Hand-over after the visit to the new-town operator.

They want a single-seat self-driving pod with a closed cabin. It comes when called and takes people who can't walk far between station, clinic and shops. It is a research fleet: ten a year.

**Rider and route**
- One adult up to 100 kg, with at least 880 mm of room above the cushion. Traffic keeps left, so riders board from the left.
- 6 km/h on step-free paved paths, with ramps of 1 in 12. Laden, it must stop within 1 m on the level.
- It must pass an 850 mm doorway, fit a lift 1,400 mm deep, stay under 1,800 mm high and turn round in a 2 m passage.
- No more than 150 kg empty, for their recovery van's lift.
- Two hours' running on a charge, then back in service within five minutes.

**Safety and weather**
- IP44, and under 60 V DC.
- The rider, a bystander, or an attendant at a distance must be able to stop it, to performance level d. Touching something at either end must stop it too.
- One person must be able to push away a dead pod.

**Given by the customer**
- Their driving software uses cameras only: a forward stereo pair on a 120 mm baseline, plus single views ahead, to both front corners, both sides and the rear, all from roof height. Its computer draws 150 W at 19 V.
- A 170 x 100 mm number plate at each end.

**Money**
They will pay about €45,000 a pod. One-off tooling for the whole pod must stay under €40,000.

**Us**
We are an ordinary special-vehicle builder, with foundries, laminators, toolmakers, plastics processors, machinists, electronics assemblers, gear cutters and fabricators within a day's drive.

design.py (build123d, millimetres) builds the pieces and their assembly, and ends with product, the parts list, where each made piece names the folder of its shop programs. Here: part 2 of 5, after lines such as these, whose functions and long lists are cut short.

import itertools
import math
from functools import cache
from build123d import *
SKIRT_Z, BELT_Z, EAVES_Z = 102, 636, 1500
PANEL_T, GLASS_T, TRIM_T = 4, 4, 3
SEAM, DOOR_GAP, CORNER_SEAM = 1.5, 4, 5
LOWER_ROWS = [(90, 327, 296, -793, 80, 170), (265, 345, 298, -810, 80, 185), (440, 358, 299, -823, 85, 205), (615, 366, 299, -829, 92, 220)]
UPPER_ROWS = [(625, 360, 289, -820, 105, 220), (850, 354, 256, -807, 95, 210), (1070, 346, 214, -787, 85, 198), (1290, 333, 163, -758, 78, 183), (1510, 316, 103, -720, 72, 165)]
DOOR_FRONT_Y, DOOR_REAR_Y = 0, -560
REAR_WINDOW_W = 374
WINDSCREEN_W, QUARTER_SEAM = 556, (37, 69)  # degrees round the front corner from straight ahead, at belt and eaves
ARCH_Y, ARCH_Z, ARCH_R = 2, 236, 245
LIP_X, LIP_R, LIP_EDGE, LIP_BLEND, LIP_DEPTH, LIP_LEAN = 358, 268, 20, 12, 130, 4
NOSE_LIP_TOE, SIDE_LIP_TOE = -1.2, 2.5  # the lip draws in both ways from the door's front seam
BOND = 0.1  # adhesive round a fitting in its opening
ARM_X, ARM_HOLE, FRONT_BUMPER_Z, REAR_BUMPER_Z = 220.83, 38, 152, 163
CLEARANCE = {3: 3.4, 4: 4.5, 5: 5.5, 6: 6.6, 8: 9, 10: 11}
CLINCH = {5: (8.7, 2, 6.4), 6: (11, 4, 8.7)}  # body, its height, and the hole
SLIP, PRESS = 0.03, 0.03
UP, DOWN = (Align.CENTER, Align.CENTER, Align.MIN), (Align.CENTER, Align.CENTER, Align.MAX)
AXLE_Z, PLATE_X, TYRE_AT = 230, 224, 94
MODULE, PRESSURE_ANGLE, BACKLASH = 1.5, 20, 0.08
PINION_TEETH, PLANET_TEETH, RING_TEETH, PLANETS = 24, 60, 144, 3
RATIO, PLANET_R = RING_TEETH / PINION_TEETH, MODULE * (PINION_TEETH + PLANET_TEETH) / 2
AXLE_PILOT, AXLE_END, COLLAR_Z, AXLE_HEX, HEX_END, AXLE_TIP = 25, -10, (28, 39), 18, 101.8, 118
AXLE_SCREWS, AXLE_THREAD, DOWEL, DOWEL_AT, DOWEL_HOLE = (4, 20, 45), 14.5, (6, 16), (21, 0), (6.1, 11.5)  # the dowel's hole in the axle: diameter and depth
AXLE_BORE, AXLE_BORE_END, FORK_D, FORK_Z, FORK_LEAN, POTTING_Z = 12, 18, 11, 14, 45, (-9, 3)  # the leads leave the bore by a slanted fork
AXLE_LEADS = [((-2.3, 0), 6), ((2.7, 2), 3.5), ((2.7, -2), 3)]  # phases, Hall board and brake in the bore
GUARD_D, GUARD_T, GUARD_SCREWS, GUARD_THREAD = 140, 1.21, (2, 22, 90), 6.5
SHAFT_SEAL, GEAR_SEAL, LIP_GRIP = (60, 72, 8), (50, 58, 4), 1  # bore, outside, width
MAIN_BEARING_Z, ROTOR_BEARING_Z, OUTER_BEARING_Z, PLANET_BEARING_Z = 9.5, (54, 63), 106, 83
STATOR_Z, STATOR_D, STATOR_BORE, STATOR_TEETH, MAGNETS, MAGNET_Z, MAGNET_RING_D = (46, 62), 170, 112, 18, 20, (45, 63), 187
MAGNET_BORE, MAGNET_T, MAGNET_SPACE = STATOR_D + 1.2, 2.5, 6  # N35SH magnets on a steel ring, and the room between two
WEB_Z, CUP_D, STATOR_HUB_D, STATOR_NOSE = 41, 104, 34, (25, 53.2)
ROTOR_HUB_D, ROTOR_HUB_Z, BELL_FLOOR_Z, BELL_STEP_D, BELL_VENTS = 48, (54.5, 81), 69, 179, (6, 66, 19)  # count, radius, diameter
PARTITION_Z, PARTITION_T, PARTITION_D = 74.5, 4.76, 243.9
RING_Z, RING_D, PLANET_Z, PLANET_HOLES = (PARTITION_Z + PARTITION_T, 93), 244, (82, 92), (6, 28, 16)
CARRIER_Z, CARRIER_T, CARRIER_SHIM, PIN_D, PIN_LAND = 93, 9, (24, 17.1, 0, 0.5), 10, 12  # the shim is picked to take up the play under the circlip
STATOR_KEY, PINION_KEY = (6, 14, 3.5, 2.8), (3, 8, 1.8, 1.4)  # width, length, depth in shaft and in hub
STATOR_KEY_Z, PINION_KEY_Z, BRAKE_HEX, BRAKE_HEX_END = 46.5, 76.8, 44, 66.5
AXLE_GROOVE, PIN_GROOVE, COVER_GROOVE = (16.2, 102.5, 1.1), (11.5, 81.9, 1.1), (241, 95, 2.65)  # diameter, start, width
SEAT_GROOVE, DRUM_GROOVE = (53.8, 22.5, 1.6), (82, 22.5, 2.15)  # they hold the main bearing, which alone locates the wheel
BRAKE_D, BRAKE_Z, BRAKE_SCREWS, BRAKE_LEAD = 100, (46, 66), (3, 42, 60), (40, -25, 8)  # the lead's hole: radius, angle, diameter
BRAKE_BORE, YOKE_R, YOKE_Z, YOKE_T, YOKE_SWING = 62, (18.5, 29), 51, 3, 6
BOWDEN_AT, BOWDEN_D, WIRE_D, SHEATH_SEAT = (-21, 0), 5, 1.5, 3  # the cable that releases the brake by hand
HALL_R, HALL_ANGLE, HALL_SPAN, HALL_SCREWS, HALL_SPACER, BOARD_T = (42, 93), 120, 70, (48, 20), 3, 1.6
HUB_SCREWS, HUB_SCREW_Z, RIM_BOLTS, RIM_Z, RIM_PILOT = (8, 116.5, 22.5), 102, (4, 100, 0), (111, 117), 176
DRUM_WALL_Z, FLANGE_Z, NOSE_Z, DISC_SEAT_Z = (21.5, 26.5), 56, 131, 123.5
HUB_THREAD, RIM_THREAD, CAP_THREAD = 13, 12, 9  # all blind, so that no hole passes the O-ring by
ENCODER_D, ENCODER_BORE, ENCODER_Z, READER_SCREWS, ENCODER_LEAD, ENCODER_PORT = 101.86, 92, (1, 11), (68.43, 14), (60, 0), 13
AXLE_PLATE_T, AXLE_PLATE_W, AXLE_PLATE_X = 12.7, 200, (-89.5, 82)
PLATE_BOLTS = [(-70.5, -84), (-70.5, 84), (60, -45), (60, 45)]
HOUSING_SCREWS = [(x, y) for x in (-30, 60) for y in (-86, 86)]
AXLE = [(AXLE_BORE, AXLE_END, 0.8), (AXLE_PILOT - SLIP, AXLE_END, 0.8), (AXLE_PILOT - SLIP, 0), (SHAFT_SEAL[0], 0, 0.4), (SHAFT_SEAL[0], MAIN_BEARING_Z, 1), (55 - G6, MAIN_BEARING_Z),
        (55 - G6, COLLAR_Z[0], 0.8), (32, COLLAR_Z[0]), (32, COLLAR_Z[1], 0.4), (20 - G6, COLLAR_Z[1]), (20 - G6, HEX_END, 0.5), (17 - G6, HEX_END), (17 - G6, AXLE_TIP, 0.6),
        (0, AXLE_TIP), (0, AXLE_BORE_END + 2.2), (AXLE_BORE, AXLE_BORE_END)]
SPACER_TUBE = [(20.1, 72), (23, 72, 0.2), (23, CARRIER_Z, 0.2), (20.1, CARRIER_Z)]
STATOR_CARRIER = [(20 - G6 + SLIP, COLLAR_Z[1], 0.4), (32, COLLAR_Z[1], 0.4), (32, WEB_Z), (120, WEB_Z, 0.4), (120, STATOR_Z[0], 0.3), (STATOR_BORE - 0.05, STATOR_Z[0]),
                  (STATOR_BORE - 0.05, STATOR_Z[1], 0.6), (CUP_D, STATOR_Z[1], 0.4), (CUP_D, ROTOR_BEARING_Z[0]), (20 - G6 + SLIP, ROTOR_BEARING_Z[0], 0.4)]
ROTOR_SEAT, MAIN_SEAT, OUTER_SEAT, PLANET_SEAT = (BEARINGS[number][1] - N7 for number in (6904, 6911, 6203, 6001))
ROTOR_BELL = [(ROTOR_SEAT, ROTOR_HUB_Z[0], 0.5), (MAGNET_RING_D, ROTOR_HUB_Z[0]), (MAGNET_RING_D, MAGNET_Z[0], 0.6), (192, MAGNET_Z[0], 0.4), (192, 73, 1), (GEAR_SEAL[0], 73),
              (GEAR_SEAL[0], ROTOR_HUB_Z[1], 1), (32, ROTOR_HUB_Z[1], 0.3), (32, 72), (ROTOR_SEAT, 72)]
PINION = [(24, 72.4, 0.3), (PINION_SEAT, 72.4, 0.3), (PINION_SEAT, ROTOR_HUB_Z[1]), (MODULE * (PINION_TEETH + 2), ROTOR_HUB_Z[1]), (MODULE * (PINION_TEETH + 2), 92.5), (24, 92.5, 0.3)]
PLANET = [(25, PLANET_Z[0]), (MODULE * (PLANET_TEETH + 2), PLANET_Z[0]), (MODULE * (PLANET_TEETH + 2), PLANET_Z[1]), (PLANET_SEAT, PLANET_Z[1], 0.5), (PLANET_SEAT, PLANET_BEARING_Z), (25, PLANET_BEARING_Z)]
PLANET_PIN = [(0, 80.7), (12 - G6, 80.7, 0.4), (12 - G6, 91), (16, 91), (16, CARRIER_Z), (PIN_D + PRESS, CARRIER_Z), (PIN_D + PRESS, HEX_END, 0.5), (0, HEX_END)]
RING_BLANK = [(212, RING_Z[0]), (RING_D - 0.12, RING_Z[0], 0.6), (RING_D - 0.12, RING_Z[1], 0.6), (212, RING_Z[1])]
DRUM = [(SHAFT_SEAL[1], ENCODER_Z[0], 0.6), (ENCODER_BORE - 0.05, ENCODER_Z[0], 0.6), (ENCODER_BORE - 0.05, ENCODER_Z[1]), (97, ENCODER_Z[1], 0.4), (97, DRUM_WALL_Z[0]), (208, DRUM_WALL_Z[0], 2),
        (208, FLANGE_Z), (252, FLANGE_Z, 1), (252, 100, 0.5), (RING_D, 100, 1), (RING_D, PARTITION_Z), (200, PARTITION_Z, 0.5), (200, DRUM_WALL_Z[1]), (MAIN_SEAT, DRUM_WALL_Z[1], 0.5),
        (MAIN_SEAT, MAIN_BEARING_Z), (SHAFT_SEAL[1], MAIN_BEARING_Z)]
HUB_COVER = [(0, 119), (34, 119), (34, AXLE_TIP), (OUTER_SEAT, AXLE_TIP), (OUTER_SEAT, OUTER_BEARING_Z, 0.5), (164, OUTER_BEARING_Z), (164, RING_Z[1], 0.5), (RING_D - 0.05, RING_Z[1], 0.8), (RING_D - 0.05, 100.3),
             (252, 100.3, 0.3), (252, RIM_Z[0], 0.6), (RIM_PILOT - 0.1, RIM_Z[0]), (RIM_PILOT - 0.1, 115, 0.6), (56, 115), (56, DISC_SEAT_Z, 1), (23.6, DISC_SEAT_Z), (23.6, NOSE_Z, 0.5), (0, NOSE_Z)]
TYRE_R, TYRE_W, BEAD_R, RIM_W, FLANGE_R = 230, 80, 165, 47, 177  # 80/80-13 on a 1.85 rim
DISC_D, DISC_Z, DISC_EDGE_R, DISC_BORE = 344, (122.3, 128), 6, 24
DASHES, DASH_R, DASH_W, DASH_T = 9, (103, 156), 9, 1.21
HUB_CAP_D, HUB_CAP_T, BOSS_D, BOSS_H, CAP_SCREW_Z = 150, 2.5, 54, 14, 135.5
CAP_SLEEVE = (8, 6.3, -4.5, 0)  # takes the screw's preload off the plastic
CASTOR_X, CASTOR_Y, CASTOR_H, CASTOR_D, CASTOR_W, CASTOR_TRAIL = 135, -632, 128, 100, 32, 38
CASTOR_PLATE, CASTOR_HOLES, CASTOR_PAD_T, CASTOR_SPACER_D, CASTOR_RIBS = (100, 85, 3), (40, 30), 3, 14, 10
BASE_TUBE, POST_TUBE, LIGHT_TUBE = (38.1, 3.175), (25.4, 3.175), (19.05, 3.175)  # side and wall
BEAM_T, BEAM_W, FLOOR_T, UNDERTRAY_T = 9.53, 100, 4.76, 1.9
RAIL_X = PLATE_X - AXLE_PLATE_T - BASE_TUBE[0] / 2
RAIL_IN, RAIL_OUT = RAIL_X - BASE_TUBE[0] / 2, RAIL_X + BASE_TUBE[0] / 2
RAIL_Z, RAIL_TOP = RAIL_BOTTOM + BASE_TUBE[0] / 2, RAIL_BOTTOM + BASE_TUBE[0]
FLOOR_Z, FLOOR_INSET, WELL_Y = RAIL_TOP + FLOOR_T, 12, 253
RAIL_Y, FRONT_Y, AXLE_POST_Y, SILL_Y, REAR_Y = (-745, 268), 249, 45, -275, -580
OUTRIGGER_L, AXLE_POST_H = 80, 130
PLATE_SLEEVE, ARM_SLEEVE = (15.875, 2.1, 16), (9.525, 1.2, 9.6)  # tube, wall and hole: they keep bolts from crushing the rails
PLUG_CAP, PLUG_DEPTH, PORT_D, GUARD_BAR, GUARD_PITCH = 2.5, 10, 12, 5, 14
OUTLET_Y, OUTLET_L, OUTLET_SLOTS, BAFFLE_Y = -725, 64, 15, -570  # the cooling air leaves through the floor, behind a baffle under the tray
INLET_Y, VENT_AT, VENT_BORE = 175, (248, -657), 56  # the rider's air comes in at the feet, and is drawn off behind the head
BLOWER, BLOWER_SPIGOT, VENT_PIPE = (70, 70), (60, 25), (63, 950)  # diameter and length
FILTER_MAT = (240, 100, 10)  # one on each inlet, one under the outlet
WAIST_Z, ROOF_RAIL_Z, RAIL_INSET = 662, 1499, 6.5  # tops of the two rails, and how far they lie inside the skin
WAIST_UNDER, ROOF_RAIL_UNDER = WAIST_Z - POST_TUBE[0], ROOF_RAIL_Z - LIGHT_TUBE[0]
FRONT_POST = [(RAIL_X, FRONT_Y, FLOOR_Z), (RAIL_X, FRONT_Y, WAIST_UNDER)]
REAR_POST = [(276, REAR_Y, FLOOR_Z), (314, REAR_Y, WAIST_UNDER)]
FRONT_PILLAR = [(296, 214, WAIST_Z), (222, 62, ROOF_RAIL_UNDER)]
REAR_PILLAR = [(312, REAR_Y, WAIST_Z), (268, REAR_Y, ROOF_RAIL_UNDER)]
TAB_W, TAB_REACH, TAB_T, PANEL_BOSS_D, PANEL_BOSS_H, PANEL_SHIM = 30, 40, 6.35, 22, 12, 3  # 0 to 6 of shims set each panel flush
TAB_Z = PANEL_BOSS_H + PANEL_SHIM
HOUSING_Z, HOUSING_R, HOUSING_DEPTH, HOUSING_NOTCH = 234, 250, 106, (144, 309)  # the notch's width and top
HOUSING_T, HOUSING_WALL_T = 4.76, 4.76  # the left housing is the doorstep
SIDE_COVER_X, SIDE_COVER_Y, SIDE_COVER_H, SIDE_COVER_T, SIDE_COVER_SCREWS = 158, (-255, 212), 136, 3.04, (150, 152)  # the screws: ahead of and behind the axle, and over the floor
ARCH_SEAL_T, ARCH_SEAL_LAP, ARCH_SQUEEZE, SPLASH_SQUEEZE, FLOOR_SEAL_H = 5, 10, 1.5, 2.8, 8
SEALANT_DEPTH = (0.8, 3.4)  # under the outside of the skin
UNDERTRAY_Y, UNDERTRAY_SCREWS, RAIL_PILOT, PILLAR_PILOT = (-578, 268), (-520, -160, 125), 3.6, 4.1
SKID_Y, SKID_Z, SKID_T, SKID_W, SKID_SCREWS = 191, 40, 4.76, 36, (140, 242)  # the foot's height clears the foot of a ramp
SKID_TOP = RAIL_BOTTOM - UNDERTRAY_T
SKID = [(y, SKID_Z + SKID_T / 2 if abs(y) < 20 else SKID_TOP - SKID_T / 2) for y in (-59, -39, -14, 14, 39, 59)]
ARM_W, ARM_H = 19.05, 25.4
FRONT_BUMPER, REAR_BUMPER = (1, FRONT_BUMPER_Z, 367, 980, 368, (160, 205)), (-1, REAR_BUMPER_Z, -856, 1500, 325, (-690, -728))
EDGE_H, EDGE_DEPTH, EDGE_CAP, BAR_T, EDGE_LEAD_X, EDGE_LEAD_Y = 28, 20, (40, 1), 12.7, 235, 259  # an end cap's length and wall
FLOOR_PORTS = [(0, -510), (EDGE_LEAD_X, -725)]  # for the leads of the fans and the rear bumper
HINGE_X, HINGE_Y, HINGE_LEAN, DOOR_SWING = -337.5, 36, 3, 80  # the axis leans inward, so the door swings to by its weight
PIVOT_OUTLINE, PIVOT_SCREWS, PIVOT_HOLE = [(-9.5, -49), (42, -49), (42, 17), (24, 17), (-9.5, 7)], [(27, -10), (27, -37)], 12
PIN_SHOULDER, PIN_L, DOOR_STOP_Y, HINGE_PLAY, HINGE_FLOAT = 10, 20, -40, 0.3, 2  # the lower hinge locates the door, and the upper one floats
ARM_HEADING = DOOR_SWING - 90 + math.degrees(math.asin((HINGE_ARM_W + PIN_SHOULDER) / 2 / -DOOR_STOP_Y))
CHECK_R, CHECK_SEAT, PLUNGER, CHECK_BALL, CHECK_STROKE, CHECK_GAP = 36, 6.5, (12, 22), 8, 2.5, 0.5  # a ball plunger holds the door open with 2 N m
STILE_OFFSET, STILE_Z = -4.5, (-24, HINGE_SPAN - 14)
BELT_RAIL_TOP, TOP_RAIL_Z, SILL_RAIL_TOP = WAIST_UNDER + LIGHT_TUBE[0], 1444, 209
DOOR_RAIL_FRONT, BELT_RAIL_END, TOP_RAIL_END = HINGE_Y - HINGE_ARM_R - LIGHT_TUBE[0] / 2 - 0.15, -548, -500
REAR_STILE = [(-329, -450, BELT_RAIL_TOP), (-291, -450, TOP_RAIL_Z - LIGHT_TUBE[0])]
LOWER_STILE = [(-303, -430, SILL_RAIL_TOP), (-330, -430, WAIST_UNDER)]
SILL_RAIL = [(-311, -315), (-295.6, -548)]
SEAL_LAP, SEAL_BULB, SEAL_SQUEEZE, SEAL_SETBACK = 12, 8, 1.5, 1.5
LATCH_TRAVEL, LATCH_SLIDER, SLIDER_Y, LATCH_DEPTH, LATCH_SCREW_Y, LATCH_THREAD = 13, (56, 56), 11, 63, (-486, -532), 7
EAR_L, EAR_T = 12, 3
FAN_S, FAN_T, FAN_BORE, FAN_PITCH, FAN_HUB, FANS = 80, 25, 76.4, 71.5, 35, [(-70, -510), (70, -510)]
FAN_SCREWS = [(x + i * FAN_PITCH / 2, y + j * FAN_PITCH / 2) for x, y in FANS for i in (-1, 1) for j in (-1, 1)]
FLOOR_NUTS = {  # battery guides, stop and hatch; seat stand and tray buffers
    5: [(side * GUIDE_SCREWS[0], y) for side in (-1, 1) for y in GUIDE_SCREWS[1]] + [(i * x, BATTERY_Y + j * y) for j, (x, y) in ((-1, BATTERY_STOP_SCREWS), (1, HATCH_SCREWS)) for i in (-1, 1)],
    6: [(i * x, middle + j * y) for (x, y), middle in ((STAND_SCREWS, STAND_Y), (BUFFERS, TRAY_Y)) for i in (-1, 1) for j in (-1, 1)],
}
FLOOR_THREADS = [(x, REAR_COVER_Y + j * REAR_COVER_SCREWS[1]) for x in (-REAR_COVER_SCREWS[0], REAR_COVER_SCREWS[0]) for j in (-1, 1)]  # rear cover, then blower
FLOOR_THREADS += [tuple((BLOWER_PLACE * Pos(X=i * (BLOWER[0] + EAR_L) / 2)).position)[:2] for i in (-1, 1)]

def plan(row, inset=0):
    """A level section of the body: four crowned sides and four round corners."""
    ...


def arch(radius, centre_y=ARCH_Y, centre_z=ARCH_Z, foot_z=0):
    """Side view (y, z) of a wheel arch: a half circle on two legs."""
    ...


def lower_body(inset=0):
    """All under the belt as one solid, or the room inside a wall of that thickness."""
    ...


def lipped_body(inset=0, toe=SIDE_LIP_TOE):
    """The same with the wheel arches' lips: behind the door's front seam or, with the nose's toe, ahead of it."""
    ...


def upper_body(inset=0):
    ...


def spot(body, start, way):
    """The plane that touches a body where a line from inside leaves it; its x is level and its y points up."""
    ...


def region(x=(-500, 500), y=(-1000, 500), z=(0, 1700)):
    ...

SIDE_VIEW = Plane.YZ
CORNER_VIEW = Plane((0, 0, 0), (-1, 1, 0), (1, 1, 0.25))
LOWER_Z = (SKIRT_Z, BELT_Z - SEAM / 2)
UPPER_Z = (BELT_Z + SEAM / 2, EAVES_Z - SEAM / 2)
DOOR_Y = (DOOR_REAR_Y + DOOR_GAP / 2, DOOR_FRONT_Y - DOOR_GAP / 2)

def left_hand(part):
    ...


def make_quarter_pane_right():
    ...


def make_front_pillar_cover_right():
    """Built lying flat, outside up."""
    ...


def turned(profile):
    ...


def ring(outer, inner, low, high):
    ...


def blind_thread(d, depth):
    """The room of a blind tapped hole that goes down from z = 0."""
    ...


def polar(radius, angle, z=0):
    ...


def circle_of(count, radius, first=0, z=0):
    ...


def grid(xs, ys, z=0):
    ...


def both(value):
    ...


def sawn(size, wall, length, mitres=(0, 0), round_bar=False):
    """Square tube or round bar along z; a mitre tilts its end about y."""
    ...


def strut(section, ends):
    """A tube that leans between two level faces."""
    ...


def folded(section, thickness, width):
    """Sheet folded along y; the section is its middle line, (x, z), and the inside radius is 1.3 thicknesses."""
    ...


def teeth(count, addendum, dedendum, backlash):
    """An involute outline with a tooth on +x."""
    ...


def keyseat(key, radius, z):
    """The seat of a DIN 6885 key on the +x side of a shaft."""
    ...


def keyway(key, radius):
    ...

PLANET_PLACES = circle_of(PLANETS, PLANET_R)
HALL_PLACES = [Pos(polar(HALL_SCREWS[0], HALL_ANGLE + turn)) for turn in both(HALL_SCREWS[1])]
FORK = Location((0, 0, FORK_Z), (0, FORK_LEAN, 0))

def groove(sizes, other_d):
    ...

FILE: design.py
def make_axle():
    """Four screws draw its wide foot against the plate. It is hollow for the leads, with a key for the stator and a hexagon for the planet carrier."""
    dowel_d, dowel_depth = DOWEL_HOLE
    with BuildPart() as axle:
        add(turned(AXLE))
        add([groove(AXLE_GROOVE, 18), groove(SEAT_GROOVE, 56), keyseat(STATOR_KEY, 10, STATOR_KEY_Z)], mode=Mode.SUBTRACT)
        with BuildSketch(Plane.XY.offset(CARRIER_Z)):
            Circle(15)
            RegularPolygon((AXLE_HEX - SLIP) / 2, 6, major_radius=False, mode=Mode.SUBTRACT)
        extrude(amount=20, mode=Mode.SUBTRACT)
        with Locations(FORK):
            Cylinder(FORK_D / 2, 40, align=UP, mode=Mode.SUBTRACT)
        with Locations(*(place * Rot(X=180) for place in circle_of(*AXLE_SCREWS))):
            add(blind_thread(8, AXLE_THREAD), mode=Mode.SUBTRACT)
        with Locations(*circle_of(*GUARD_SCREWS, COLLAR_Z[0])):
            add(blind_thread(3, GUARD_THREAD), mode=Mode.SUBTRACT)
        with Locations(DOWEL_AT):
            add(turned([(0, 0), (dowel_d, 0), (dowel_d, dowel_depth - 0.3 * dowel_d), (0, dowel_depth)]), mode=Mode.SUBTRACT)
        with Locations(BOWDEN_AT):
            Cylinder(CLEARANCE[BOWDEN_D] / 2, COLLAR_Z[0], align=UP, mode=Mode.SUBTRACT)
    return axle.part


def make_axle_potting():
    """Closes the bore and holds the three leads."""
    with BuildPart() as potting:
        with BuildSketch(Plane.XY.offset(POTTING_Z[0])):
            Circle(AXLE_BORE / 2 - 0.02)
            for at, d in AXLE_LEADS:
                with Locations(at):
                    Circle(d / 2 + 0.03, mode=Mode.SUBTRACT)
        extrude(amount=POTTING_Z[1] - POTTING_Z[0])
    return potting.part


def make_lead_guard():
    """Stands still between the leads and the turning drum."""
    with BuildPart() as guard:
        with BuildSketch(Plane.XY.offset(COLLAR_Z[0])):
            Circle(GUARD_D / 2)
            Circle(STATOR_HUB_D / 2, mode=Mode.SUBTRACT)
            SlotOverall(54, FORK_D + 1, mode=Mode.SUBTRACT)
            with Locations(*circle_of(*GUARD_SCREWS)):
                Circle(CLEARANCE[3] / 2, mode=Mode.SUBTRACT)
        extrude(amount=GUARD_T)
    return guard.part


def make_spacer_tube():
    return turned(SPACER_TUBE)


def make_stator_carrier():
    with BuildPart() as carrier:
        add(turned(STATOR_CARRIER))
        add(ring(CUP_D, STATOR_HUB_D, STATOR_Z[0], ROTOR_BEARING_Z[0]), mode=Mode.SUBTRACT)  # room for the brake
        add([ring(CUP_D, *STATOR_NOSE, ROTOR_BEARING_Z[0]), keyway(STATOR_KEY, 10)], mode=Mode.SUBTRACT)
        for places, d in ((circle_of(*BRAKE_SCREWS), CLEARANCE[4]), (HALL_PLACES, 3), ([polar(*BRAKE_LEAD[:2])], BRAKE_LEAD[2]), ([BOWDEN_AT], WIRE_D + 1)):
            with Locations(*places):
                Cylinder(d / 2, STATOR_Z[0], align=UP, mode=Mode.SUBTRACT)
        with Locations((*BOWDEN_AT, WEB_Z)):  # the release cable's sheath stops in a drilled seat
            add(turned([(0, 0), (CLEARANCE[BOWDEN_D], 0), (CLEARANCE[BOWDEN_D], SHEATH_SEAT), (0, SHEATH_SEAT + 0.3 * CLEARANCE[BOWDEN_D])]), mode=Mode.SUBTRACT)
    return carrier.part


def make_rotor_bell():
    count, radius, vent = BELL_VENTS
    with BuildPart() as bell:
        add(turned(ROTOR_BELL))
        for d, floor in ((MAGNET_RING_D, MAGNET_Z[1]), (BELL_STEP_D, BELL_FLOOR_Z)):
            add(ring(d, ROTOR_HUB_D, ROTOR_HUB_Z[0], floor), mode=Mode.SUBTRACT)
        with BuildSketch(Plane.XY.offset(BRAKE_HEX_END)):  # the brake's disc slides on a hexagon
            Circle(ROTOR_HUB_D)
            RegularPolygon((BRAKE_HEX - 0.1) / 2, 6, major_radius=False, mode=Mode.SUBTRACT)
        extrude(amount=-20, mode=Mode.SUBTRACT)
        add(keyway(PINION_KEY, 16), mode=Mode.SUBTRACT)
        with Locations(*circle_of(count, radius, 30)):
            Hole(vent / 2, 100)
    return bell.part


def make_pinion():
    with BuildPart() as pinion:
        add(turned(PINION))
        extrude(teeth(PINION_TEETH, 1, 1.25, BACKLASH), amount=100, dir=(0, 0, 1), mode=Mode.INTERSECT)
        add(keyseat(PINION_KEY, 16, PINION_KEY_Z), mode=Mode.SUBTRACT)
    return pinion.part


def make_planet():
    count, radius, d = PLANET_HOLES
    with BuildPart() as planet:
        add(turned(PLANET))
        extrude(teeth(PLANET_TEETH, 1, 1.25, BACKLASH), amount=100, dir=(0, 0, 1), mode=Mode.INTERSECT)
        with Locations(*circle_of(count, radius)):
            Hole(d / 2, 100)
    return planet.part


def ring_teeth():
    return teeth(RING_TEETH, 1.25, 0.9, -1.5 * BACKLASH).rotate(Axis.Z, 180 / RING_TEETH)


def make_ring_gear():
    with BuildPart() as gear:
        add(turned(RING_BLANK))
        extrude(ring_teeth(), amount=100, dir=(0, 0, 1), mode=Mode.SUBTRACT)
        with Locations(*circle_of(*HUB_SCREWS)):
            Hole(CLEARANCE[5] / 2, 100)
    return gear.part


def make_gear_partition():
    """With its lip seal on the rotor's hub it shuts the greased gears off from motor and brake."""
    with BuildPart() as partition:
        with BuildSketch(Plane.XY.offset(PARTITION_Z)):
            Circle(PARTITION_D / 2)
            Circle(GEAR_SEAL[1] / 2, mode=Mode.SUBTRACT)
            with Locations(*circle_of(*HUB_SCREWS)):
                Circle(CLEARANCE[5] / 2, mode=Mode.SUBTRACT)
        extrude(amount=PARTITION_T)
    return partition.part


def make_planet_carrier():
    with BuildPart() as carrier:
        with BuildSketch(Plane.XY.offset(CARRIER_Z)) as plate:
            RegularPolygon(PLANET_R + 2 * PIN_LAND, PLANETS)
            fillet(plate.vertices(), PIN_LAND)
            RegularPolygon(AXLE_HEX / 2, 6, major_radius=False, mode=Mode.SUBTRACT)
            with Locations(*PLANET_PLACES):
                Circle(PIN_D / 2, mode=Mode.SUBTRACT)
        extrude(amount=CARRIER_T)
    return carrier.part


def make_planet_pin():
    with BuildPart() as pin:
        add(turned(PLANET_PIN))
        add(groove(PIN_GROOVE, 13), mode=Mode.SUBTRACT)
    return pin.part


def make_drum():
    with BuildPart() as drum:
        add(turned(DRUM))
        add(groove(DRUM_GROOVE, MAIN_SEAT - 2), mode=Mode.SUBTRACT)
        with Locations(*circle_of(*HUB_SCREWS, PARTITION_Z)):
            add(blind_thread(5, HUB_THREAD), mode=Mode.SUBTRACT)
    return drum.part


def make_hub_cover():
    with BuildPart() as cover:
        add(turned(HUB_COVER))
        add(groove(COVER_GROOVE, RING_D + 1), mode=Mode.SUBTRACT)
        with Locations(*circle_of(*HUB_SCREWS, RIM_Z[0])):
            CounterBoreHole(CLEARANCE[5] / 2, 4.75, RIM_Z[0] - HUB_SCREW_Z, 20)
        with Locations(*circle_of(*RIM_BOLTS, RIM_Z[0])):
            add(blind_thread(8, RIM_THREAD), mode=Mode.SUBTRACT)
        with Locations((0, 0, NOSE_Z)):
            for d, depth in ((6, CAP_THREAD), (5, CAP_THREAD + 1.5)):
                Cylinder(d / 2, depth, align=DOWN, mode=Mode.SUBTRACT)
    return cover.part


def make_axle_plate():
    low, high = AXLE_PLATE_X
    readers = [(READER_SCREWS[0], y) for y in both(READER_SCREWS[1])]
    with BuildPart() as plate:
        with BuildSketch():
            with Locations(((low + high) / 2, 0)):
                RectangleRounded(high - low, AXLE_PLATE_W, 10)
            for places, d in (([(0, 0)], AXLE_PILOT), (circle_of(*AXLE_SCREWS), CLEARANCE[8]), ([DOWEL_AT], DOWEL[0]), (PLATE_BOLTS, CLEARANCE[10]), (HOUSING_SCREWS, 5), (readers, 3),
                              ([BOWDEN_AT], CLEARANCE[6]), ([ENCODER_LEAD], ENCODER_PORT)):
                with Locations(*places):
                    Circle(d / 2, mode=Mode.SUBTRACT)
        extrude(amount=-AXLE_PLATE_T)
    return plate.part


def make_hall_board():
    """Lies along +x; three Hall latches near its outer edge look at the ends of the magnets."""
    inner, outer = HALL_R
    with BuildPart() as board:
        with BuildSketch():
            with BuildLine():
                arcs = [CenterArc((0, 0), radius, -HALL_SPAN / 2, HALL_SPAN) for radius in (inner, outer)]
                for end in (0, 1):
                    Line(arcs[0] @ end, arcs[1] @ end)
            make_face()
            with Locations(*(polar(HALL_SCREWS[0], turn) for turn in both(HALL_SCREWS[1]))):
                Circle(1.6, mode=Mode.SUBTRACT)
        extrude(amount=BOARD_T)
    return board.part


def make_stator_core():
    with BuildPart() as core:
        with BuildSketch(Plane.XY.offset(STATOR_Z[0])):
            Circle(STATOR_D / 2)
            Circle(STATOR_D / 2 - 2.5, mode=Mode.SUBTRACT)
            with Locations(*circle_of(STATOR_TEETH, STATOR_D / 2, 180 / STATOR_TEETH)):
                Rectangle(10, 4, mode=Mode.SUBTRACT)
            with Locations(*circle_of(STATOR_TEETH, STATOR_D / 2 - 13)):
                Rectangle(22, 10)
            Circle(STATOR_BORE / 2 + 7)
            Circle(STATOR_BORE / 2, mode=Mode.SUBTRACT)
        extrude(amount=STATOR_Z[1] - STATOR_Z[0])
    return core.part


def make_stator_winding():
    stack = STATOR_Z[1] - STATOR_Z[0]
    with BuildPart() as coil:
        with BuildSketch(Plane.YZ):
            RectangleRounded(20, stack + 10, 5)
            Rectangle(10, stack, mode=Mode.SUBTRACT)
        extrude(amount=8.5, both=True)
    with BuildPart() as winding:
        with Locations(*circle_of(STATOR_TEETH, STATOR_D / 2 - 12.5, z=sum(STATOR_Z) / 2)):
            add(coil.part)
        add(ring(STATOR_BORE + 22, STATOR_BORE + 14, STATOR_Z[0] - 4, STATOR_Z[0] - 1))  # the links between the coils
    return winding.part


def make_magnet_ring():
    with BuildPart() as magnets:
        add(ring(MAGNET_RING_D - 0.05, MAGNET_BORE, *MAGNET_Z))
        with Locations(*circle_of(MAGNETS, MAGNET_BORE / 2, z=MAGNET_Z[0])):
            Box(2 * MAGNET_T, MAGNET_SPACE, MAGNET_Z[1] - MAGNET_Z[0], align=UP, mode=Mode.SUBTRACT)
    return magnets.part


def make_brake_body():
    low, high = BRAKE_Z
    with BuildPart() as body:
        add(turned([(BRAKE_BORE, low), (BRAKE_D, low, 0.5), (BRAKE_D, high, 0.5), (BRAKE_BORE, high), (BRAKE_BORE, high - 2.8), (90, high - 2.8), (90, high - 6.2), (BRAKE_BORE, high - 6.2)]))
        with Locations(*circle_of(*BRAKE_SCREWS, low)):
            Cylinder(2, 9, align=UP, mode=Mode.SUBTRACT)
        with Locations(Location((0, 0, YOKE_Z), (90, 0, 0))):
            Cylinder(YOKE_T / 2 + 0.05, BRAKE_BORE + 8.2, mode=Mode.SUBTRACT)
    return body.part


def make_brake_yoke():
    """The hand release: pulled by its cable, it turns on its trunnions and draws the armature off the disc."""
    inner, outer = YOKE_R
    with BuildPart() as yoke:
        with BuildSketch(Plane.XY.offset(YOKE_Z)):
            Circle(outer)
            with Locations((YOKE_T, 0)):
                Rectangle(outer, 2 * outer, align=(Align.MIN, Align.CENTER), mode=Mode.SUBTRACT)
        extrude(amount=YOKE_T / 2, both=True)
        with Locations(Location((0, 0, YOKE_Z), (90, 0, 0))):
            Cylinder(YOKE_T / 2 - 0.02, BRAKE_BORE + 8)
        Hole(inner, 100)
    return yoke.part


def make_brake_disc():
    high = BRAKE_Z[1]
    with BuildPart() as disc:
        add(turned([(0, high - 11), (60, high - 11), (60, high - 6), (88, high - 6), (88, high - 3), (60, high - 3), (60, high), (0, high)]))
        with BuildSketch():
            RegularPolygon(BRAKE_HEX / 2, 6, major_radius=False)
        extrude(amount=high, mode=Mode.SUBTRACT)
    return disc.part


def make_encoder_reader():
    with BuildPart() as reader:
        with Locations((ENCODER_D / 2 + 0.5, 0)):
            Box(25, 35, 10, align=(Align.MIN, Align.CENTER, Align.MIN))
        fillet(reader.edges().filter_by(Axis.Z), 1.5)
        with Locations(*grid(READER_SCREWS[:1], both(READER_SCREWS[1]), 10)):
            CounterBoreHole(1.7, 2.9, 3.2)
    return reader.part


def make_cover_seal():
    with BuildPart() as seal:
        Torus(COVER_GROOVE[0] / 2 + 0.75, 1)
    return seal.part


# ================================================================ the wheels
def make_rim():
    half, well = RIM_W / 2, BEAD_R - 11
    barrel = [(FLANGE_R, half + 4), (FLANGE_R, half), (BEAD_R, half), (BEAD_R, 12), (well, 8)]
    under = [(BEAD_R - 4, half + 4), (BEAD_R - 4, 15), (well - 4, 11)]
    section = [*barrel, *((r, -z) for r, z in barrel[::-1]), *((r, -z) for r, z in under), *under[::-1]]
    with BuildPart() as rim:
        add(turned([(2 * r, TYRE_AT + z) for r, z in section]))
        add(ring(2 * BEAD_R - 6, RIM_PILOT, *RIM_Z))
        for places, d in ((circle_of(*RIM_BOLTS), CLEARANCE[8]), (circle_of(8, 128, 22.5), 40)):
            with Locations(*places):
                Hole(d / 2, 120)
    return rim.part


def make_tyre():
    half, bead = TYRE_W / 2, RIM_W / 2
    with BuildPart() as tyre:
        with BuildSketch(Plane.XZ):
            with BuildLine():
                for side in (-1, 1):
                    Polyline((FLANGE_R + 0.5, side * (bead + 6)), (FLANGE_R + 0.5, side * bead), (BEAD_R, side * bead), (BEAD_R, side * (bead - 8)), (FLANGE_R + 3, side * (bead - 2)))
                    ThreePointArc((FLANGE_R + 0.5, side * (bead + 6)), (TYRE_R - 30, side * half), (TYRE_R - 9, side * (half - 9)))
                    ThreePointArc((FLANGE_R + 3, side * (bead - 2)), (TYRE_R - 30, side * (half - 5)), (TYRE_R - 14, side * (half - 13)))
                ThreePointArc((TYRE_R - 9, 9 - half), (TYRE_R, 0), (TYRE_R - 9, half - 9))
                ThreePointArc((TYRE_R - 14, 13 - half), (TYRE_R - 8, 0), (TYRE_R - 14, half - 13))
            make_face()
            with Locations(*((TYRE_R - drop, z) for drop, at in ((0.5, 7), (3.5, 20)) for z in both(at))):
                Rectangle(5, 2.5, mode=Mode.SUBTRACT)  # tread grooves
        revolve(axis=Axis.Z)
    return tyre.part


def disc_body(inset=0):
    with BuildPart() as body:
        with Locations((0, 0, DISC_Z[1] - inset)):
            Cone(DISC_D / 2 + 2 - inset, DISC_D / 2 - 0.5 - inset, 24, align=DOWN)
        fillet(body.edges().sort_by(Axis.Z)[-1], DISC_EDGE_R - inset)
    return body.part


def make_wheel_disc():
    with BuildPart() as disc:
        add(disc_body())
        add(disc_body(TRIM_T), mode=Mode.SUBTRACT)
        split(bisect_by=Plane.XY.offset(DISC_Z[0]))
        Hole(DISC_BORE / 2, 200)
    return disc.part


def make_wheel_dash():
    with BuildPart() as dash:
        with BuildSketch():
            RectangleRounded(DASH_R[1] - DASH_R[0], DASH_W, 1.5)
        extrude(amount=DASH_T)
    return dash.part


def make_hub_cap():
    low = DISC_Z[1]
    with BuildPart() as cap:
        with BuildSketch(Plane.XZ):
            with BuildLine():
                dome = RadiusArc((9, low + BOSS_H), (BOSS_D / 2, low + HUB_CAP_T), 30)
                Polyline(dome @ 1, (HUB_CAP_D / 2 - 1.5, low + HUB_CAP_T), (HUB_CAP_D / 2, low + 1), (HUB_CAP_D / 2, low), (DISC_BORE / 2 + 0.2, low),
                         (DISC_BORE / 2 + 0.2, low + 3.5), (0, low + 3.5), (0, low + BOSS_H), dome @ 0)
            make_face()
        revolve(axis=Axis.Z)
        with Locations((0, 0, low + BOSS_H)):
            CounterBoreHole(CAP_SLEEVE[0] / 2 + 0.15, 5.6, low + BOSS_H - CAP_SCREW_Z)
    return cap.part


def castor_plate(thickness, hole=CLEARANCE[8]):
    with BuildPart() as plate:
        with BuildSketch():
            RectangleRounded(*CASTOR_PLATE[:2], 7.5)
            with Locations(*grid(*map(both, CASTOR_HOLES))):
                Circle(hole / 2, mode=Mode.SUBTRACT)
        extrude(amount=thickness)
    return plate.part


def make_castor_pad():
    """Damps the plate; the bolts clamp through steel spacers in its holes."""
    return castor_plate(CASTOR_PAD_T, CASTOR_SPACER_D + 0.5)


def make_castor_top():
    with BuildPart() as top:
        with Locations((0, 0, -CASTOR_PLATE[2])):
            add(castor_plate(CASTOR_PLATE[2]))
        add(turned([(0, -3), (46, -3), (59, -7.5), (12, -7.5), (12, -15.7), (18, -15.7), (12, -18.7), (0, -18.7)]))  # upper race and king pin
    return top.part


CASTOR_AXLE = (-CASTOR_TRAIL, 0, CASTOR_D / 2 - CASTOR_H)


def make_castor_fork():
    crown, inside = -13, 44
    with BuildPart() as fork:
        with BuildSketch(Plane.YZ), Locations((0, crown - CASTOR_H)):
            RectangleRounded(inside + 5, 2 * CASTOR_H, 6.25)
            RectangleRounded(inside, 2 * CASTOR_H - 5, 3.75, mode=Mode.SUBTRACT)
        extrude(amount=CASTOR_D, both=True)
        with BuildSketch(Plane.XZ):
            with Locations(CASTOR_AXLE[::2]):
                Circle(13)
            Polygon((32, crown), (-32, crown), (-CASTOR_TRAIL - 12.7, CASTOR_AXLE[2] + 2), (-CASTOR_TRAIL + 8.5, CASTOR_AXLE[2] - 9.5), (32, crown - 10), align=None)
        extrude(amount=CASTOR_D, both=True, mode=Mode.INTERSECT)
        add(turned([(0, crown), (64, crown), (59, crown + 5), (0, crown + 5)]))  # lower race
        Cylinder(6.1, 40, mode=Mode.SUBTRACT)
        with Locations(Location(CASTOR_AXLE, (90, 0, 0))):
            Cylinder(5, inside + 21)
        for side in (-1, 1):
            with BuildSketch(Plane(Vector(CASTOR_AXLE) + Vector(0, side * (inside / 2 + 2.5)), (1, 0, 0), (0, side, 0))):
                RegularPolygon(8, 6, major_radius=False)
            extrude(amount=6.5)
    return fork.part


def make_castor_wheel():
    half = CASTOR_W / 2
    face = [(10.2, 21.8), (22, 21.8), (22, 0.4 * half), (66, 0.4 * half), (66, half - 1), (76, half - 1), (76, half), (CASTOR_D, half)]
    with BuildPart() as wheel:
        with Locations(Location(CASTOR_AXLE, (90, 0, 0))):
            add(turned(face + [(d, -z) for d, z in face[::-1]]))
        fillet(wheel.edges().filter_by(GeomType.CIRCLE).group_by(SortBy.RADIUS)[-1], 5)
        with Locations(Location(CASTOR_AXLE, (90, 0, 0))), PolarLocations(22, CASTOR_RIBS):
            Box(24, 2, CASTOR_W - 5)  # ribs between hub and rim
    return wheel.part


# ================================================================ the frame
def row_at(rows, z):
    low, high = next(pair for pair in zip(rows, rows[1:]) if pair[1][0] >= z)
    return [a + (b - a) * (z - low[0]) / (high[0] - low[0]) for a, b in zip(low, high)]


DOOR_WAY = region(x=(-500, 0), y=(DOOR_REAR_Y - DOOR_GAP, DOOR_FRONT_Y + DOOR_GAP))


def rail_line(row_z, top, size, room):
    """The middle line of a tube that follows the upper skin at a height, with a straight for the bender's clamp on each side of a corner."""
    line = Pos(Z=top - size / 2 - row_z) * plan(row_at(UPPER_ROWS, row_z), RAIL_INSET + size / 2).outer_wire()
    arcs = Wire.combine([edge for whole in line.edges() for part in (whole.intersect(room) or ()) for edge in part.edges()])[0].order_edges()
    grips = [(1.6 * size / arc.length * (arc is not arcs[0]), 1 - 1.6 * size / arc.length * (arc is not arcs[-1])) for arc in arcs[::2]]
    crowns = [Edge.make_three_point_arc(arc @ start, arc @ ((start + end) / 2), arc @ end) for arc, (start, end) in zip(arcs[::2], grips)]
    edges = crowns[:1]
    for before, corner, after in zip(crowns, arcs[1::2], crowns[1:]):
        knee = Axis(before @ 1, before % 1).intersect(Axis(after @ 0, after % 0))
        edges += [*FilletPolyline(before @ 1, knee, after @ 0, radius=corner.radius).edges(), after]
    return Wire(edges)


def bent_tube(line, section):
    size, wall = section
    with BuildPart() as rail:
        with BuildSketch(Plane(line @ 0, (0, 0, 1), line % 0)):
            Rectangle(size, size)
            Rectangle(size - 2 * wall, size - 2 * wall, mode=Mode.SUBTRACT)
        sweep(path=line)
    return rail.part


def waist_line():
    return rail_line(WAIST_Z, WAIST_Z, POST_TUBE[0], region() - DOOR_WAY)


def roof_line():
    return rail_line(ROOF_RAIL_Z, ROOF_RAIL_Z, LIGHT_TUBE[0], region(x=(0.05, 500)))


def make_waist_rail():
    return bent_tube(waist_line(), POST_TUBE)


def make_roof_rail():
    return bent_tube(roof_line(), LIGHT_TUBE)


def cross_holes(part, holes):
    """Holes along x right through a bar or tube, each (y, z, diameter)."""
    with BuildPart() as drilled:
        add(part)
        for y, z, d in holes:
            with Locations(Location((0, y, z), (0, 90, 0))):
                Cylinder(d / 2, 60, mode=Mode.SUBTRACT)
    return drilled.part


# The rail lies along its z with y up; its holes are for the axle plate and the bumper arms.
RAIL_HOLES = [(AXLE_Z + x - RAIL_Z, RAIL_Y[1] - y, PLATE_SLEEVE[2]) for x, y in PLATE_BOLTS if x < 0]
RAIL_HOLES += [(bumper[1] - RAIL_Z, RAIL_Y[1] - y, ARM_SLEEVE[2]) for bumper in (FRONT_BUMPER, REAR_BUMPER) for y in bumper[5]]
RAIL_PILOTS = [(0, -BASE_TUBE[0] / 2, RAIL_Y[1] - y) for y in UNDERTRAY_SCREWS + SKID_SCREWS]
AXLE_POST_HOLES = [(0, AXLE_Z + PLATE_BOLTS[-1][0] - FLOOR_Z, PLATE_SLEEVE[2])]


def make_base_rail():
    with BuildPart() as rail:
        add(cross_holes(sawn(*BASE_TUBE, RAIL_Y[1] - RAIL_Y[0]), RAIL_HOLES))
        with Locations(*(Location(at, (90, 0, 0)) for at in RAIL_PILOTS)):
            Cylinder(RAIL_PILOT / 2, 10, mode=Mode.SUBTRACT)
    return rail.part


def sleeve(section):
    d, wall, _ = section
    with BuildPart() as tube:
        with BuildSketch():
            Circle(d / 2)
            Circle(d / 2 - wall, mode=Mode.SUBTRACT)
        extrude(amount=BASE_TUBE[0])
    return tube.part


def make_plate_sleeve():
    return sleeve(PLATE_SLEEVE)


def make_arm_sleeve():
    return sleeve(ARM_SLEEVE)


def tube_plug(section):
    size, wall = section
    shank = size - 2 * wall + 0.04
    with BuildPart() as plug:
        Box(size, size, PLUG_CAP, align=UP)
        chamfer(plug.edges().group_by(Axis.Z)[-1], 1.5)
        Box(shank, shank, PLUG_DEPTH, align=DOWN)
        chamfer(plug.edges().group_by(Axis.Z)[0], 0.8)
        Box(shank - 5, shank - 5, PLUG_DEPTH, align=DOWN, mode=Mode.SUBTRACT)
    return plug.part


def grommet(hole, bore, wall):
    return turned([(bore, -wall - 1.5), (hole + 1.4, -wall - 1.5, 0.8), (hole + 1.4, -wall), (hole, -wall), (hole, 0), (hole + 3, 0), (hole + 3, 1.5, 0.8), (bore, 1.5)])


def make_cross_member():
    return sawn(*BASE_TUBE, 2 * RAIL_IN)


def make_outrigger():
    return sawn(*BASE_TUBE, OUTRIGGER_L)


def make_axle_post():
    return cross_holes(sawn(*BASE_TUBE, AXLE_POST_H), AXLE_POST_HOLES)


def make_front_post():
    return strut(POST_TUBE, FRONT_POST)


def make_rear_post():
    return strut(POST_TUBE, REAR_POST)


def make_front_pillar():
    return strut(POST_TUBE, FRONT_PILLAR)


def make_rear_pillar():
    """Both are drilled for the striker, so that the two are alike."""
    return with_holes(strut(POST_TUBE, REAR_PILLAR), ([Location(at, (0, 90, 0)) for at in PILLAR_PILOTS], PILLAR_PILOT), depth=5)


def make_castor_beam():
    with BuildPart() as beam:
        with BuildSketch():
            RectangleRounded(2 * RAIL_OUT, BEAM_W, 5)
            with Locations(*grid(both(CASTOR_X), [0])), Locations(*grid(*map(both, CASTOR_HOLES))):
                Circle(8 / 2, mode=Mode.SUBTRACT)
            SlotOverall(130, 50, mode=Mode.SUBTRACT)
        extrude(amount=BEAM_T)
    return beam.part


def floor_outline():
    """Cut back for the wheel housings and the axle plates."""
    with BuildSketch() as outline:
        add(plan([0, *row_at(LOWER_ROWS, FLOOR_Z)[1:]], FLOOR_INSET))
        for side in (-1, 1):
            with Locations((side * (PLATE_X + 100), 300 - WELL_Y)):
                Rectangle(201, 600, mode=Mode.SUBTRACT)
            with Locations((side * (RAIL_OUT + 50), 0)):
                Rectangle(100.6, AXLE_PLATE_W + 2, mode=Mode.SUBTRACT)
    return outline.sketch

def make_floor():
    """Grilles guard the fans and the blower; one row of slots lets the cooling air out, and one lets the rider's air in."""
    with BuildPart() as floor:
        with BuildSketch():
            add(floor_outline())
            for places, d in ((FLOOR_NUTS[5], CLINCH[5][2]), (FLOOR_NUTS[6], CLINCH[6][2]), (FLOOR_THREADS, 4), (FANS, FAN_BORE), (FAN_SCREWS, CLEARANCE[5]), (FLOOR_PORTS, PORT_D), ([VENT_AT], VENT_BORE)):
                with Locations(*places):
                    Circle(d / 2, mode=Mode.SUBTRACT)
            for places, length, bars in ((FANS, FAN_S, 5), ([VENT_AT], VENT_BORE + 2, 3)):
                with Locations(*places), GridLocations(0, GUARD_PITCH, 1, bars):
                    Rectangle(length, GUARD_BAR)
            with Locations((0, OUTLET_Y), (0, INLET_Y)), GridLocations(GUARD_PITCH, 0, OUTLET_SLOTS, 1):
                SlotOverall(OUTLET_L, GUARD_PITCH - GUARD_BAR, rotation=90, mode=Mode.SUBTRACT)
        extrude(amount=FLOOR_T)
    return floor.part


def make_undertray():
    with BuildPart() as tray:
        with BuildSketch():
            with Locations((0, sum(UNDERTRAY_Y) / 2)):
                RectangleRounded(2 * RAIL_OUT, UNDERTRAY_Y[1] - UNDERTRAY_Y[0], 10)
            with Locations(*grid(both(RAIL_X), UNDERTRAY_SCREWS + SKID_SCREWS)):
                Circle(CLEARANCE[4] / 2, mode=Mode.SUBTRACT)
            with Locations(*FANS, *((x, INLET_Y) for x, _ in FANS)), GridLocations(0, 11, 1, 8):
                SlotOverall(FAN_S, 6, mode=Mode.SUBTRACT)  # air inlets
        extrude(amount=UNDERTRAY_T)
    return tray.part


def make_skid():
    """Catches the pod if it tips forward over its drive wheels."""
    return with_holes(folded(SKID, SKID_T, SKID_W), (grid([y - SKID_Y for y in SKID_SCREWS], [0], SKID_TOP), CLEARANCE[4]))


def make_filter_mat():
    """Open-cell foam that keeps grit and spray out of the cooling air."""
    with BuildPart() as mat:
        Box(*FILTER_MAT, align=UP)
    return mat.part


def make_panel_tab():
    with BuildPart() as tab:
        with BuildSketch():
            Circle(TAB_W / 2)
            Rectangle(TAB_W, TAB_REACH, align=(Align.CENTER, Align.MIN))
            Circle(CLEARANCE[6] / 2, mode=Mode.SUBTRACT)
        extrude(amount=TAB_T)
    return tab.part


def make_panel_boss():
    return turned([(0, 0), (PANEL_BOSS_D, 0), (PANEL_BOSS_D, 1.5), (11, 1.5), (11, PANEL_BOSS_H), (5, PANEL_BOSS_H), (5, 2), (0, 2)])


def mounts(body, lines, sides=(-1, 1)):
    """Places on the inside of a panel: z points into the cabin, and y to the rail or floor that the tab is welded on."""
    places = []
    for side, ((x, y), (way_x, way_y), level) in itertools.product(sides, lines):
        up = 1 if level == WAIST_UNDER else -1
        z = level - up * TAB_REACH
        for _ in range(3):
            skin = spot(body, (side * x, y, z), (side * way_x, way_y, 0))
            bed = BOND if abs(skin.z_dir.X * skin.z_dir.Y) < 0.14 else 3 * BOND  # more adhesive in a corner
            place = Plane(skin.origin - skin.z_dir * bed, -skin.x_dir * up, -skin.z_dir)
            z += level + up * 0.08 - up * max(up * place.from_local_coords((0, TAB_REACH, TAB_Z + t)).Z for t in (0, TAB_T))
        places.append(place.location)
    return places


def adhesive_bed(row_z, heights, room, wall):
    """The bead between a rail and the panes, as it is pressed out."""
    with BuildPart() as bed:
        add(room)
        add(region(z=heights), mode=Mode.INTERSECT)
        extrude(plan(row_at(UPPER_ROWS, row_z), RAIL_INSET), amount=40, both=True, mode=Mode.SUBTRACT)
        add(upper_body(wall), mode=Mode.INTERSECT)
    return bed.part


def fixed_bed(top, size):
    return adhesive_bed(top, (top - size + 3, top - 1), region() - region(x=(-500, 0), y=(DOOR_REAR_Y - SEAL_LAP - 2, DOOR_FRONT_Y + SEAL_LAP + 2)), PANEL_T)


def make_wheel_housing():
    """A rolled band about y, on two straight legs."""
    with BuildPart() as housing:
        with BuildSketch(Plane.XZ):
            add(arch(HOUSING_R, 0, 0, FLOOR_Z - HOUSING_Z))
            add(arch(HOUSING_R - HOUSING_T, 0, 0, -HOUSING_Z), mode=Mode.SUBTRACT)
        extrude(amount=(HOUSING_DEPTH - HOUSING_WALL_T) / 2, both=True)
    return housing.part


SIDE_COVER_THREADS = [(y, FLOOR_Z + SIDE_COVER_SCREWS[1]) for y in both(SIDE_COVER_SCREWS[0])]


def make_housing_wall():
    """Its y is up; the axle plate closes the notch."""
    with BuildPart() as wall:
        with BuildSketch():
            add(arch(HOUSING_R, 0, HOUSING_Z, FLOOR_Z))
            with Locations((0, HOUSING_NOTCH[1] - 100)):
                RectangleRounded(HOUSING_NOTCH[0], 200, 20, mode=Mode.SUBTRACT)
            for places, d in (([(y, AXLE_Z + x) for x, y in HOUSING_SCREWS], CLEARANCE[5]), (SIDE_COVER_THREADS, 5)):
                with Locations(*places):
                    Circle(d / 2, mode=Mode.SUBTRACT)
        extrude(amount=HOUSING_WALL_T)
    return wall.part


SIDE_COVER = [(SIDE_COVER_X + SIDE_COVER_T / 2, 0), (SIDE_COVER_X + SIDE_COVER_T / 2, SIDE_COVER_H), (PLATE_X - SIDE_COVER_T / 2, SIDE_COVER_H), (PLATE_X - SIDE_COVER_T / 2, SIDE_COVER_SCREWS[1] + 10)]


def make_side_cover():
    """Keeps feet and battery off the wiring and the axle's screws. It fits either side, so two of its holes stay empty."""
    holes = [Location((PLATE_X, y + shift, SIDE_COVER_SCREWS[1]), (0, 90, 0)) for y in both(SIDE_COVER_SCREWS[0]) for shift in both(sum(SIDE_COVER_Y) / 2)]
    return with_holes(folded(SIDE_COVER, SIDE_COVER_T, SIDE_COVER_Y[1] - SIDE_COVER_Y[0]), (holes, CLEARANCE[5]))


def splash_seal(blank, toe, squeeze):
    """What of a blank reaches the lower skin, ahead of the door's front seam or behind it."""
    with BuildPart() as seal:
        add(blank)
        add(region(y=(0, 500) if toe == NOSE_LIP_TOE else (-1000, 0)), mode=Mode.INTERSECT)
        add(lipped_body(PANEL_T - squeeze, toe), mode=Mode.INTERSECT)
    return seal.part


def arch_seal(side_squeeze):
    """A collar on the housing's mouth that keeps the tyre's spray out of the cabin; its edge folds over against the skin, and is drawn straight"""
    with BuildPart() as collar:
        with BuildSketch(SIDE_VIEW.offset(PLATE_X + HOUSING_DEPTH - ARCH_SEAL_LAP)):
            add(arch(HOUSING_R + ARCH_SEAL_T, 0, HOUSING_Z))
            add(arch(HOUSING_R, 0, HOUSING_Z), mode=Mode.SUBTRACT)
        extrude(amount=100)
        add(region(z=(FLOOR_Z, 600)), mode=Mode.INTERSECT)
    with BuildPart() as seal:
        add([splash_seal(collar.part, NOSE_LIP_TOE, ARCH_SQUEEZE), splash_seal(collar.part, SIDE_LIP_TOE, side_squeeze)])
    return seal.part


def make_arch_seal_right():
    return arch_seal(ARCH_SQUEEZE)


def make_arch_seal_left():
    return left_hand(arch_seal(SEAL_SQUEEZE))


def floor_seal_blank():
    """Fills the gap between the floor's edge and the skin."""
    with BuildPart() as blank:
        with BuildSketch(Plane.XY.offset(FLOOR_Z - FLOOR_SEAL_H)):
            Rectangle(1000, 2000)
            add(floor_outline(), mode=Mode.SUBTRACT)
            Rectangle(1000, 2 * (HOUSING_R - HOUSING_T), mode=Mode.SUBTRACT)
            with Locations((EDGE_LEAD_X, EDGE_LEAD_Y)):
                Circle(2, mode=Mode.SUBTRACT)
        extrude(amount=FLOOR_SEAL_H)
    return blank.part


def make_front_floor_seal():
    return splash_seal(floor_seal_blank(), NOSE_LIP_TOE, SPLASH_SQUEEZE)


def make_rear_floor_seal():
    return splash_seal(floor_seal_blank() - DOOR_WAY, SIDE_LIP_TOE, SPLASH_SQUEEZE)


def make_door_sill_seal():
    """Carries the floor's seal on under the door, as a hollow bulb that a hand can press."""
    return splash_seal(floor_seal_blank() & DOOR_WAY, SIDE_LIP_TOE, SPLASH_SQUEEZE)


def make_lead_seal():
    """Fills the axle plate's hole round the encoder's lead."""
    return ring(ENCODER_PORT - 0.1, 4.6, -AXLE_PLATE_T, -AXLE_PLATE_T / 2)


def make_seam_sealant():
    """One bead in every seam between the fixed panels and panes."""
    shallow, deep = SEALANT_DEPTH
    right_side = (region(x=(REAR_WINDOW_W / 2 + SEAM, 500), y=(-1000, DOOR_REAR_Y - DOOR_GAP / 2), z=UPPER_Z), make_quarter_pane_right().solid(),
                  make_front_pillar_cover_right().solid().moved(CORNER_VIEW.location))
    with BuildPart() as upper:
        add(region(z=(LOWER_Z[1], EAVES_Z + SEAM)) - region(x=(-500, 0), y=(DOOR_REAR_Y - DOOR_GAP / 2 - 1, DOOR_FRONT_Y + DOOR_GAP / 2 + 1), z=(0, EAVES_Z)))
        add(upper_body(shallow), mode=Mode.INTERSECT)
        add(upper_body(deep), mode=Mode.SUBTRACT)
        add([region(x=(0, 500), y=DOOR_Y, z=UPPER_Z), region(x=both(WINDSCREEN_W / 2), y=(0, 500), z=UPPER_Z), region(x=both(REAR_WINDOW_W / 2), y=(-1000, DOOR_REAR_Y), z=UPPER_Z)], mode=Mode.SUBTRACT)
        for right in right_side:
            add(right, mode=Mode.SUBTRACT)
            add(right.mirror(Plane.YZ), mode=Mode.SUBTRACT)
    with BuildPart() as bead:
        for y, low in ((DOOR_REAR_Y, FLOOR_Z), (DOOR_FRONT_Y, ARCH_Z + LIP_R + LIP_BLEND)):
            add(region(x=(0, 500), y=(y - DOOR_GAP / 2, y + DOOR_GAP / 2), z=(low, LOWER_Z[1])))
        add(lower_body(shallow), mode=Mode.INTERSECT)
        add(lower_body(deep), mode=Mode.SUBTRACT)
        add(upper.part)
    return bead.part


def make_door_sealant():
    """The same bead between the door's skin and its window."""
    with BuildPart() as bead:
        add(region(x=(-500, 0), y=DOOR_Y, z=(LOWER_Z[1], UPPER_Z[0])))
        add(upper_body(SEALANT_DEPTH[0]), mode=Mode.INTERSECT)
        add(upper_body(SEALANT_DEPTH[1]), mode=Mode.SUBTRACT)
    return bead.part


def make_cabin_blower():
    """Draws the warm air down the pipe and blows it out under the floor; its wheel is drawn as one with the case"""
    (d, height), (spigot_d, spigot_l) = BLOWER, BLOWER_SPIGOT
    with BuildPart() as blower:
        add(turned([(0, 0), (d, 0), (d, height), (spigot_d, height), (spigot_d, height + spigot_l, 1), (0, height + spigot_l)]))
        Box(d + 2 * EAR_L, 24, EAR_T, align=UP)
        Hole(VENT_BORE / 2, 200)
        with Locations(*ears(BLOWER)):
            Hole(CLEARANCE[4] / 2, 5)
        with Locations((0, 0, height / 2)):
            Cylinder(13, 40)
            with PolarLocations(20, 5):
                Box(17, 20, 1.2, rotation=(50, 0, 0))
    return blower.part


def make_vent_pipe():
    return ring(VENT_PIPE[0], BLOWER_SPIGOT[0] + BOND, 0, VENT_PIPE[1])


def make_pipe_bed():
    """A pad of adhesive, laid on the vent pipe before it is set against the waist rail."""
    centre = Vector(*VENT_AT, WAIST_Z - POST_TUBE[0] / 2)
    way, rail = waist_line().closest_points(centre)[0] - centre, make_waist_rail()
    with BuildPart() as bed:
        with Locations(Plane(centre, way, (0, 0, 1))):
            Box(way.length - POST_TUBE[0] / 2 + 1, 24, POST_TUBE[0] - 4, align=(Align.MIN, Align.CENTER, Align.CENTER))
            Cylinder(VENT_PIPE[0] / 2, POST_TUBE[0], mode=Mode.SUBTRACT)
        add(rail, mode=Mode.SUBTRACT)
    return bed.part


def bumper_sweep(bumper):
    """Radius of the bar's middle line, and half the angle that it spans."""
    return bumper[3] - EDGE_DEPTH - BAR_T / 2, math.degrees(math.asin(bumper[4] / bumper[3]))


def edge_lead(bumper):
    """Where the sensing edge's lead passes through the bar."""
    radius = bumper_sweep(bumper)[0]
    way = Vector(bumper[0] * EDGE_LEAD_X, math.sqrt(radius**2 - EDGE_LEAD_X**2))
    return Plane(way, z_dir=way)


def bumper_bar(bumper):
    radius, half = bumper_sweep(bumper)
    with BuildPart() as bar:
        with BuildSketch(Plane.XZ.rotated((0, 0, 90 - half))), Locations((radius, 0)):
            Rectangle(BAR_T, ARM_H)
        revolve(axis=Axis.Z, revolution_arc=2 * half)
        with Locations(edge_lead(bumper)):
            Hole(3, BAR_T)
    return bar.part


def sensing_edge(bumper):
    """A hollow rubber profile with a switch strip in it, closed by a cap at each end."""
    half, cap_wall = bumper_sweep(bumper)[1] + 0.15, EDGE_CAP[1]
    cap = math.degrees(EDGE_CAP[0] / bumper[3])
    lengths = [(-half, 2 * half, 0), (-half, cap, -cap_wall), (half - cap, cap, -cap_wall), (0.65 - half, 2 * half - 1.3, 4)]  # first angle, span and inset
    with BuildPart() as edge:
        for first, span, inset in lengths:
            with BuildSketch(Plane.XZ.rotated((0, 0, 90 + first))) as section:
                with Locations((bumper[3] - inset, 0)):
                    Rectangle(EDGE_DEPTH - inset - max(inset, 0), EDGE_H - 2 * inset, align=(Align.MAX, Align.CENTER))
                fillet(section.vertices().group_by(Axis.X)[-1], 10 - inset)
            revolve(axis=Axis.Z, revolution_arc=span, mode=Mode.SUBTRACT if inset > 0 else Mode.ADD)
    return edge.part


def arm_sizes(bumper):
    """Length, mitre and tapped holes of a bumper's arm, which starts 15 behind its first screw."""
    way, _, tip, radius, _, screws = bumper
    inside = radius - EDGE_DEPTH - BAR_T
    reach = way * tip - radius + math.sqrt(inside**2 - ARM_X**2) - BOND
    return reach - way * screws[0] + 15, -math.degrees(math.asin(ARM_X / inside)), [(0, way * (y - screws[0]) + 15, 6) for y in screws]


def bumper_arm(bumper):
    length, mitre, holes = arm_sizes(bumper)
    with BuildPart() as arm:
        Box(ARM_W, ARM_H, length + ARM_W, align=UP)
        split(bisect_by=Plane((0, 0, length), z_dir=Vector(0, 0, 1).rotate(Axis.Y, -mitre)), keep=Keep.BOTTOM)
    return cross_holes(arm.part, holes)


def make_front_bumper_bar():
    return bumper_bar(FRONT_BUMPER)


def make_rear_bumper_bar():
    return bumper_bar(REAR_BUMPER)


def make_front_bumper_arm():
    return bumper_arm(FRONT_BUMPER)


def make_rear_bumper_arm():
    return bumper_arm(REAR_BUMPER)


# ================================================================ the door
HINGE = Location((HINGE_X, HINGE_Y, WAIST_Z), (0, HINGE_LEAN, 0))


def belt_line():
    return rail_line(WAIST_Z, BELT_RAIL_TOP, LIGHT_TUBE[0], region(x=(-500, 0), y=(BELT_RAIL_END, DOOR_RAIL_FRONT)))


def top_line():
    return rail_line(TOP_RAIL_Z, TOP_RAIL_Z, LIGHT_TUBE[0], region(x=(-500, 0), y=(TOP_RAIL_END, DOOR_RAIL_FRONT)))


def latch_screws():
    """Points on the underside of the belt rail."""
    line = belt_line()
    return [Vector(line.intersect(Plane.XZ.offset(-y))[0].X, y, WAIST_UNDER) for y in LATCH_SCREW_Y]


def make_door_belt_rail():
    return with_holes(bent_tube(belt_line(), LIGHT_TUBE), (latch_screws(), CLEARANCE[4]), depth=30)


def make_door_top_rail():
    return bent_tube(top_line(), LIGHT_TUBE)


def make_hinge_stile():
    return sawn(*LIGHT_TUBE, STILE_Z[1] - STILE_Z[0])


def make_rear_stile():
    return strut(LIGHT_TUBE, REAR_STILE)


def make_lower_stile():
    return strut(LIGHT_TUBE, LOWER_STILE)


def make_door_sill_rail():
    return sawn(*LIGHT_TUBE, math.dist(*SILL_RAIL))


PIVOT_PINS, CHECK_AT, CHECK_SEAT_AT = [(0, 0), (0, DOOR_STOP_Y)], polar(CHECK_R, ARM_HEADING), polar(CHECK_R, ARM_HEADING - DOOR_SWING)


def pivot_plate(thickness, *patterns):
    with BuildPart() as plate:
        with BuildSketch() as outline:
            Polygon(*PIVOT_OUTLINE, align=None)
            fillet(outline.vertices(), 6)
        extrude(amount=thickness)
    return with_holes(plate.part, *patterns, depth=thickness)
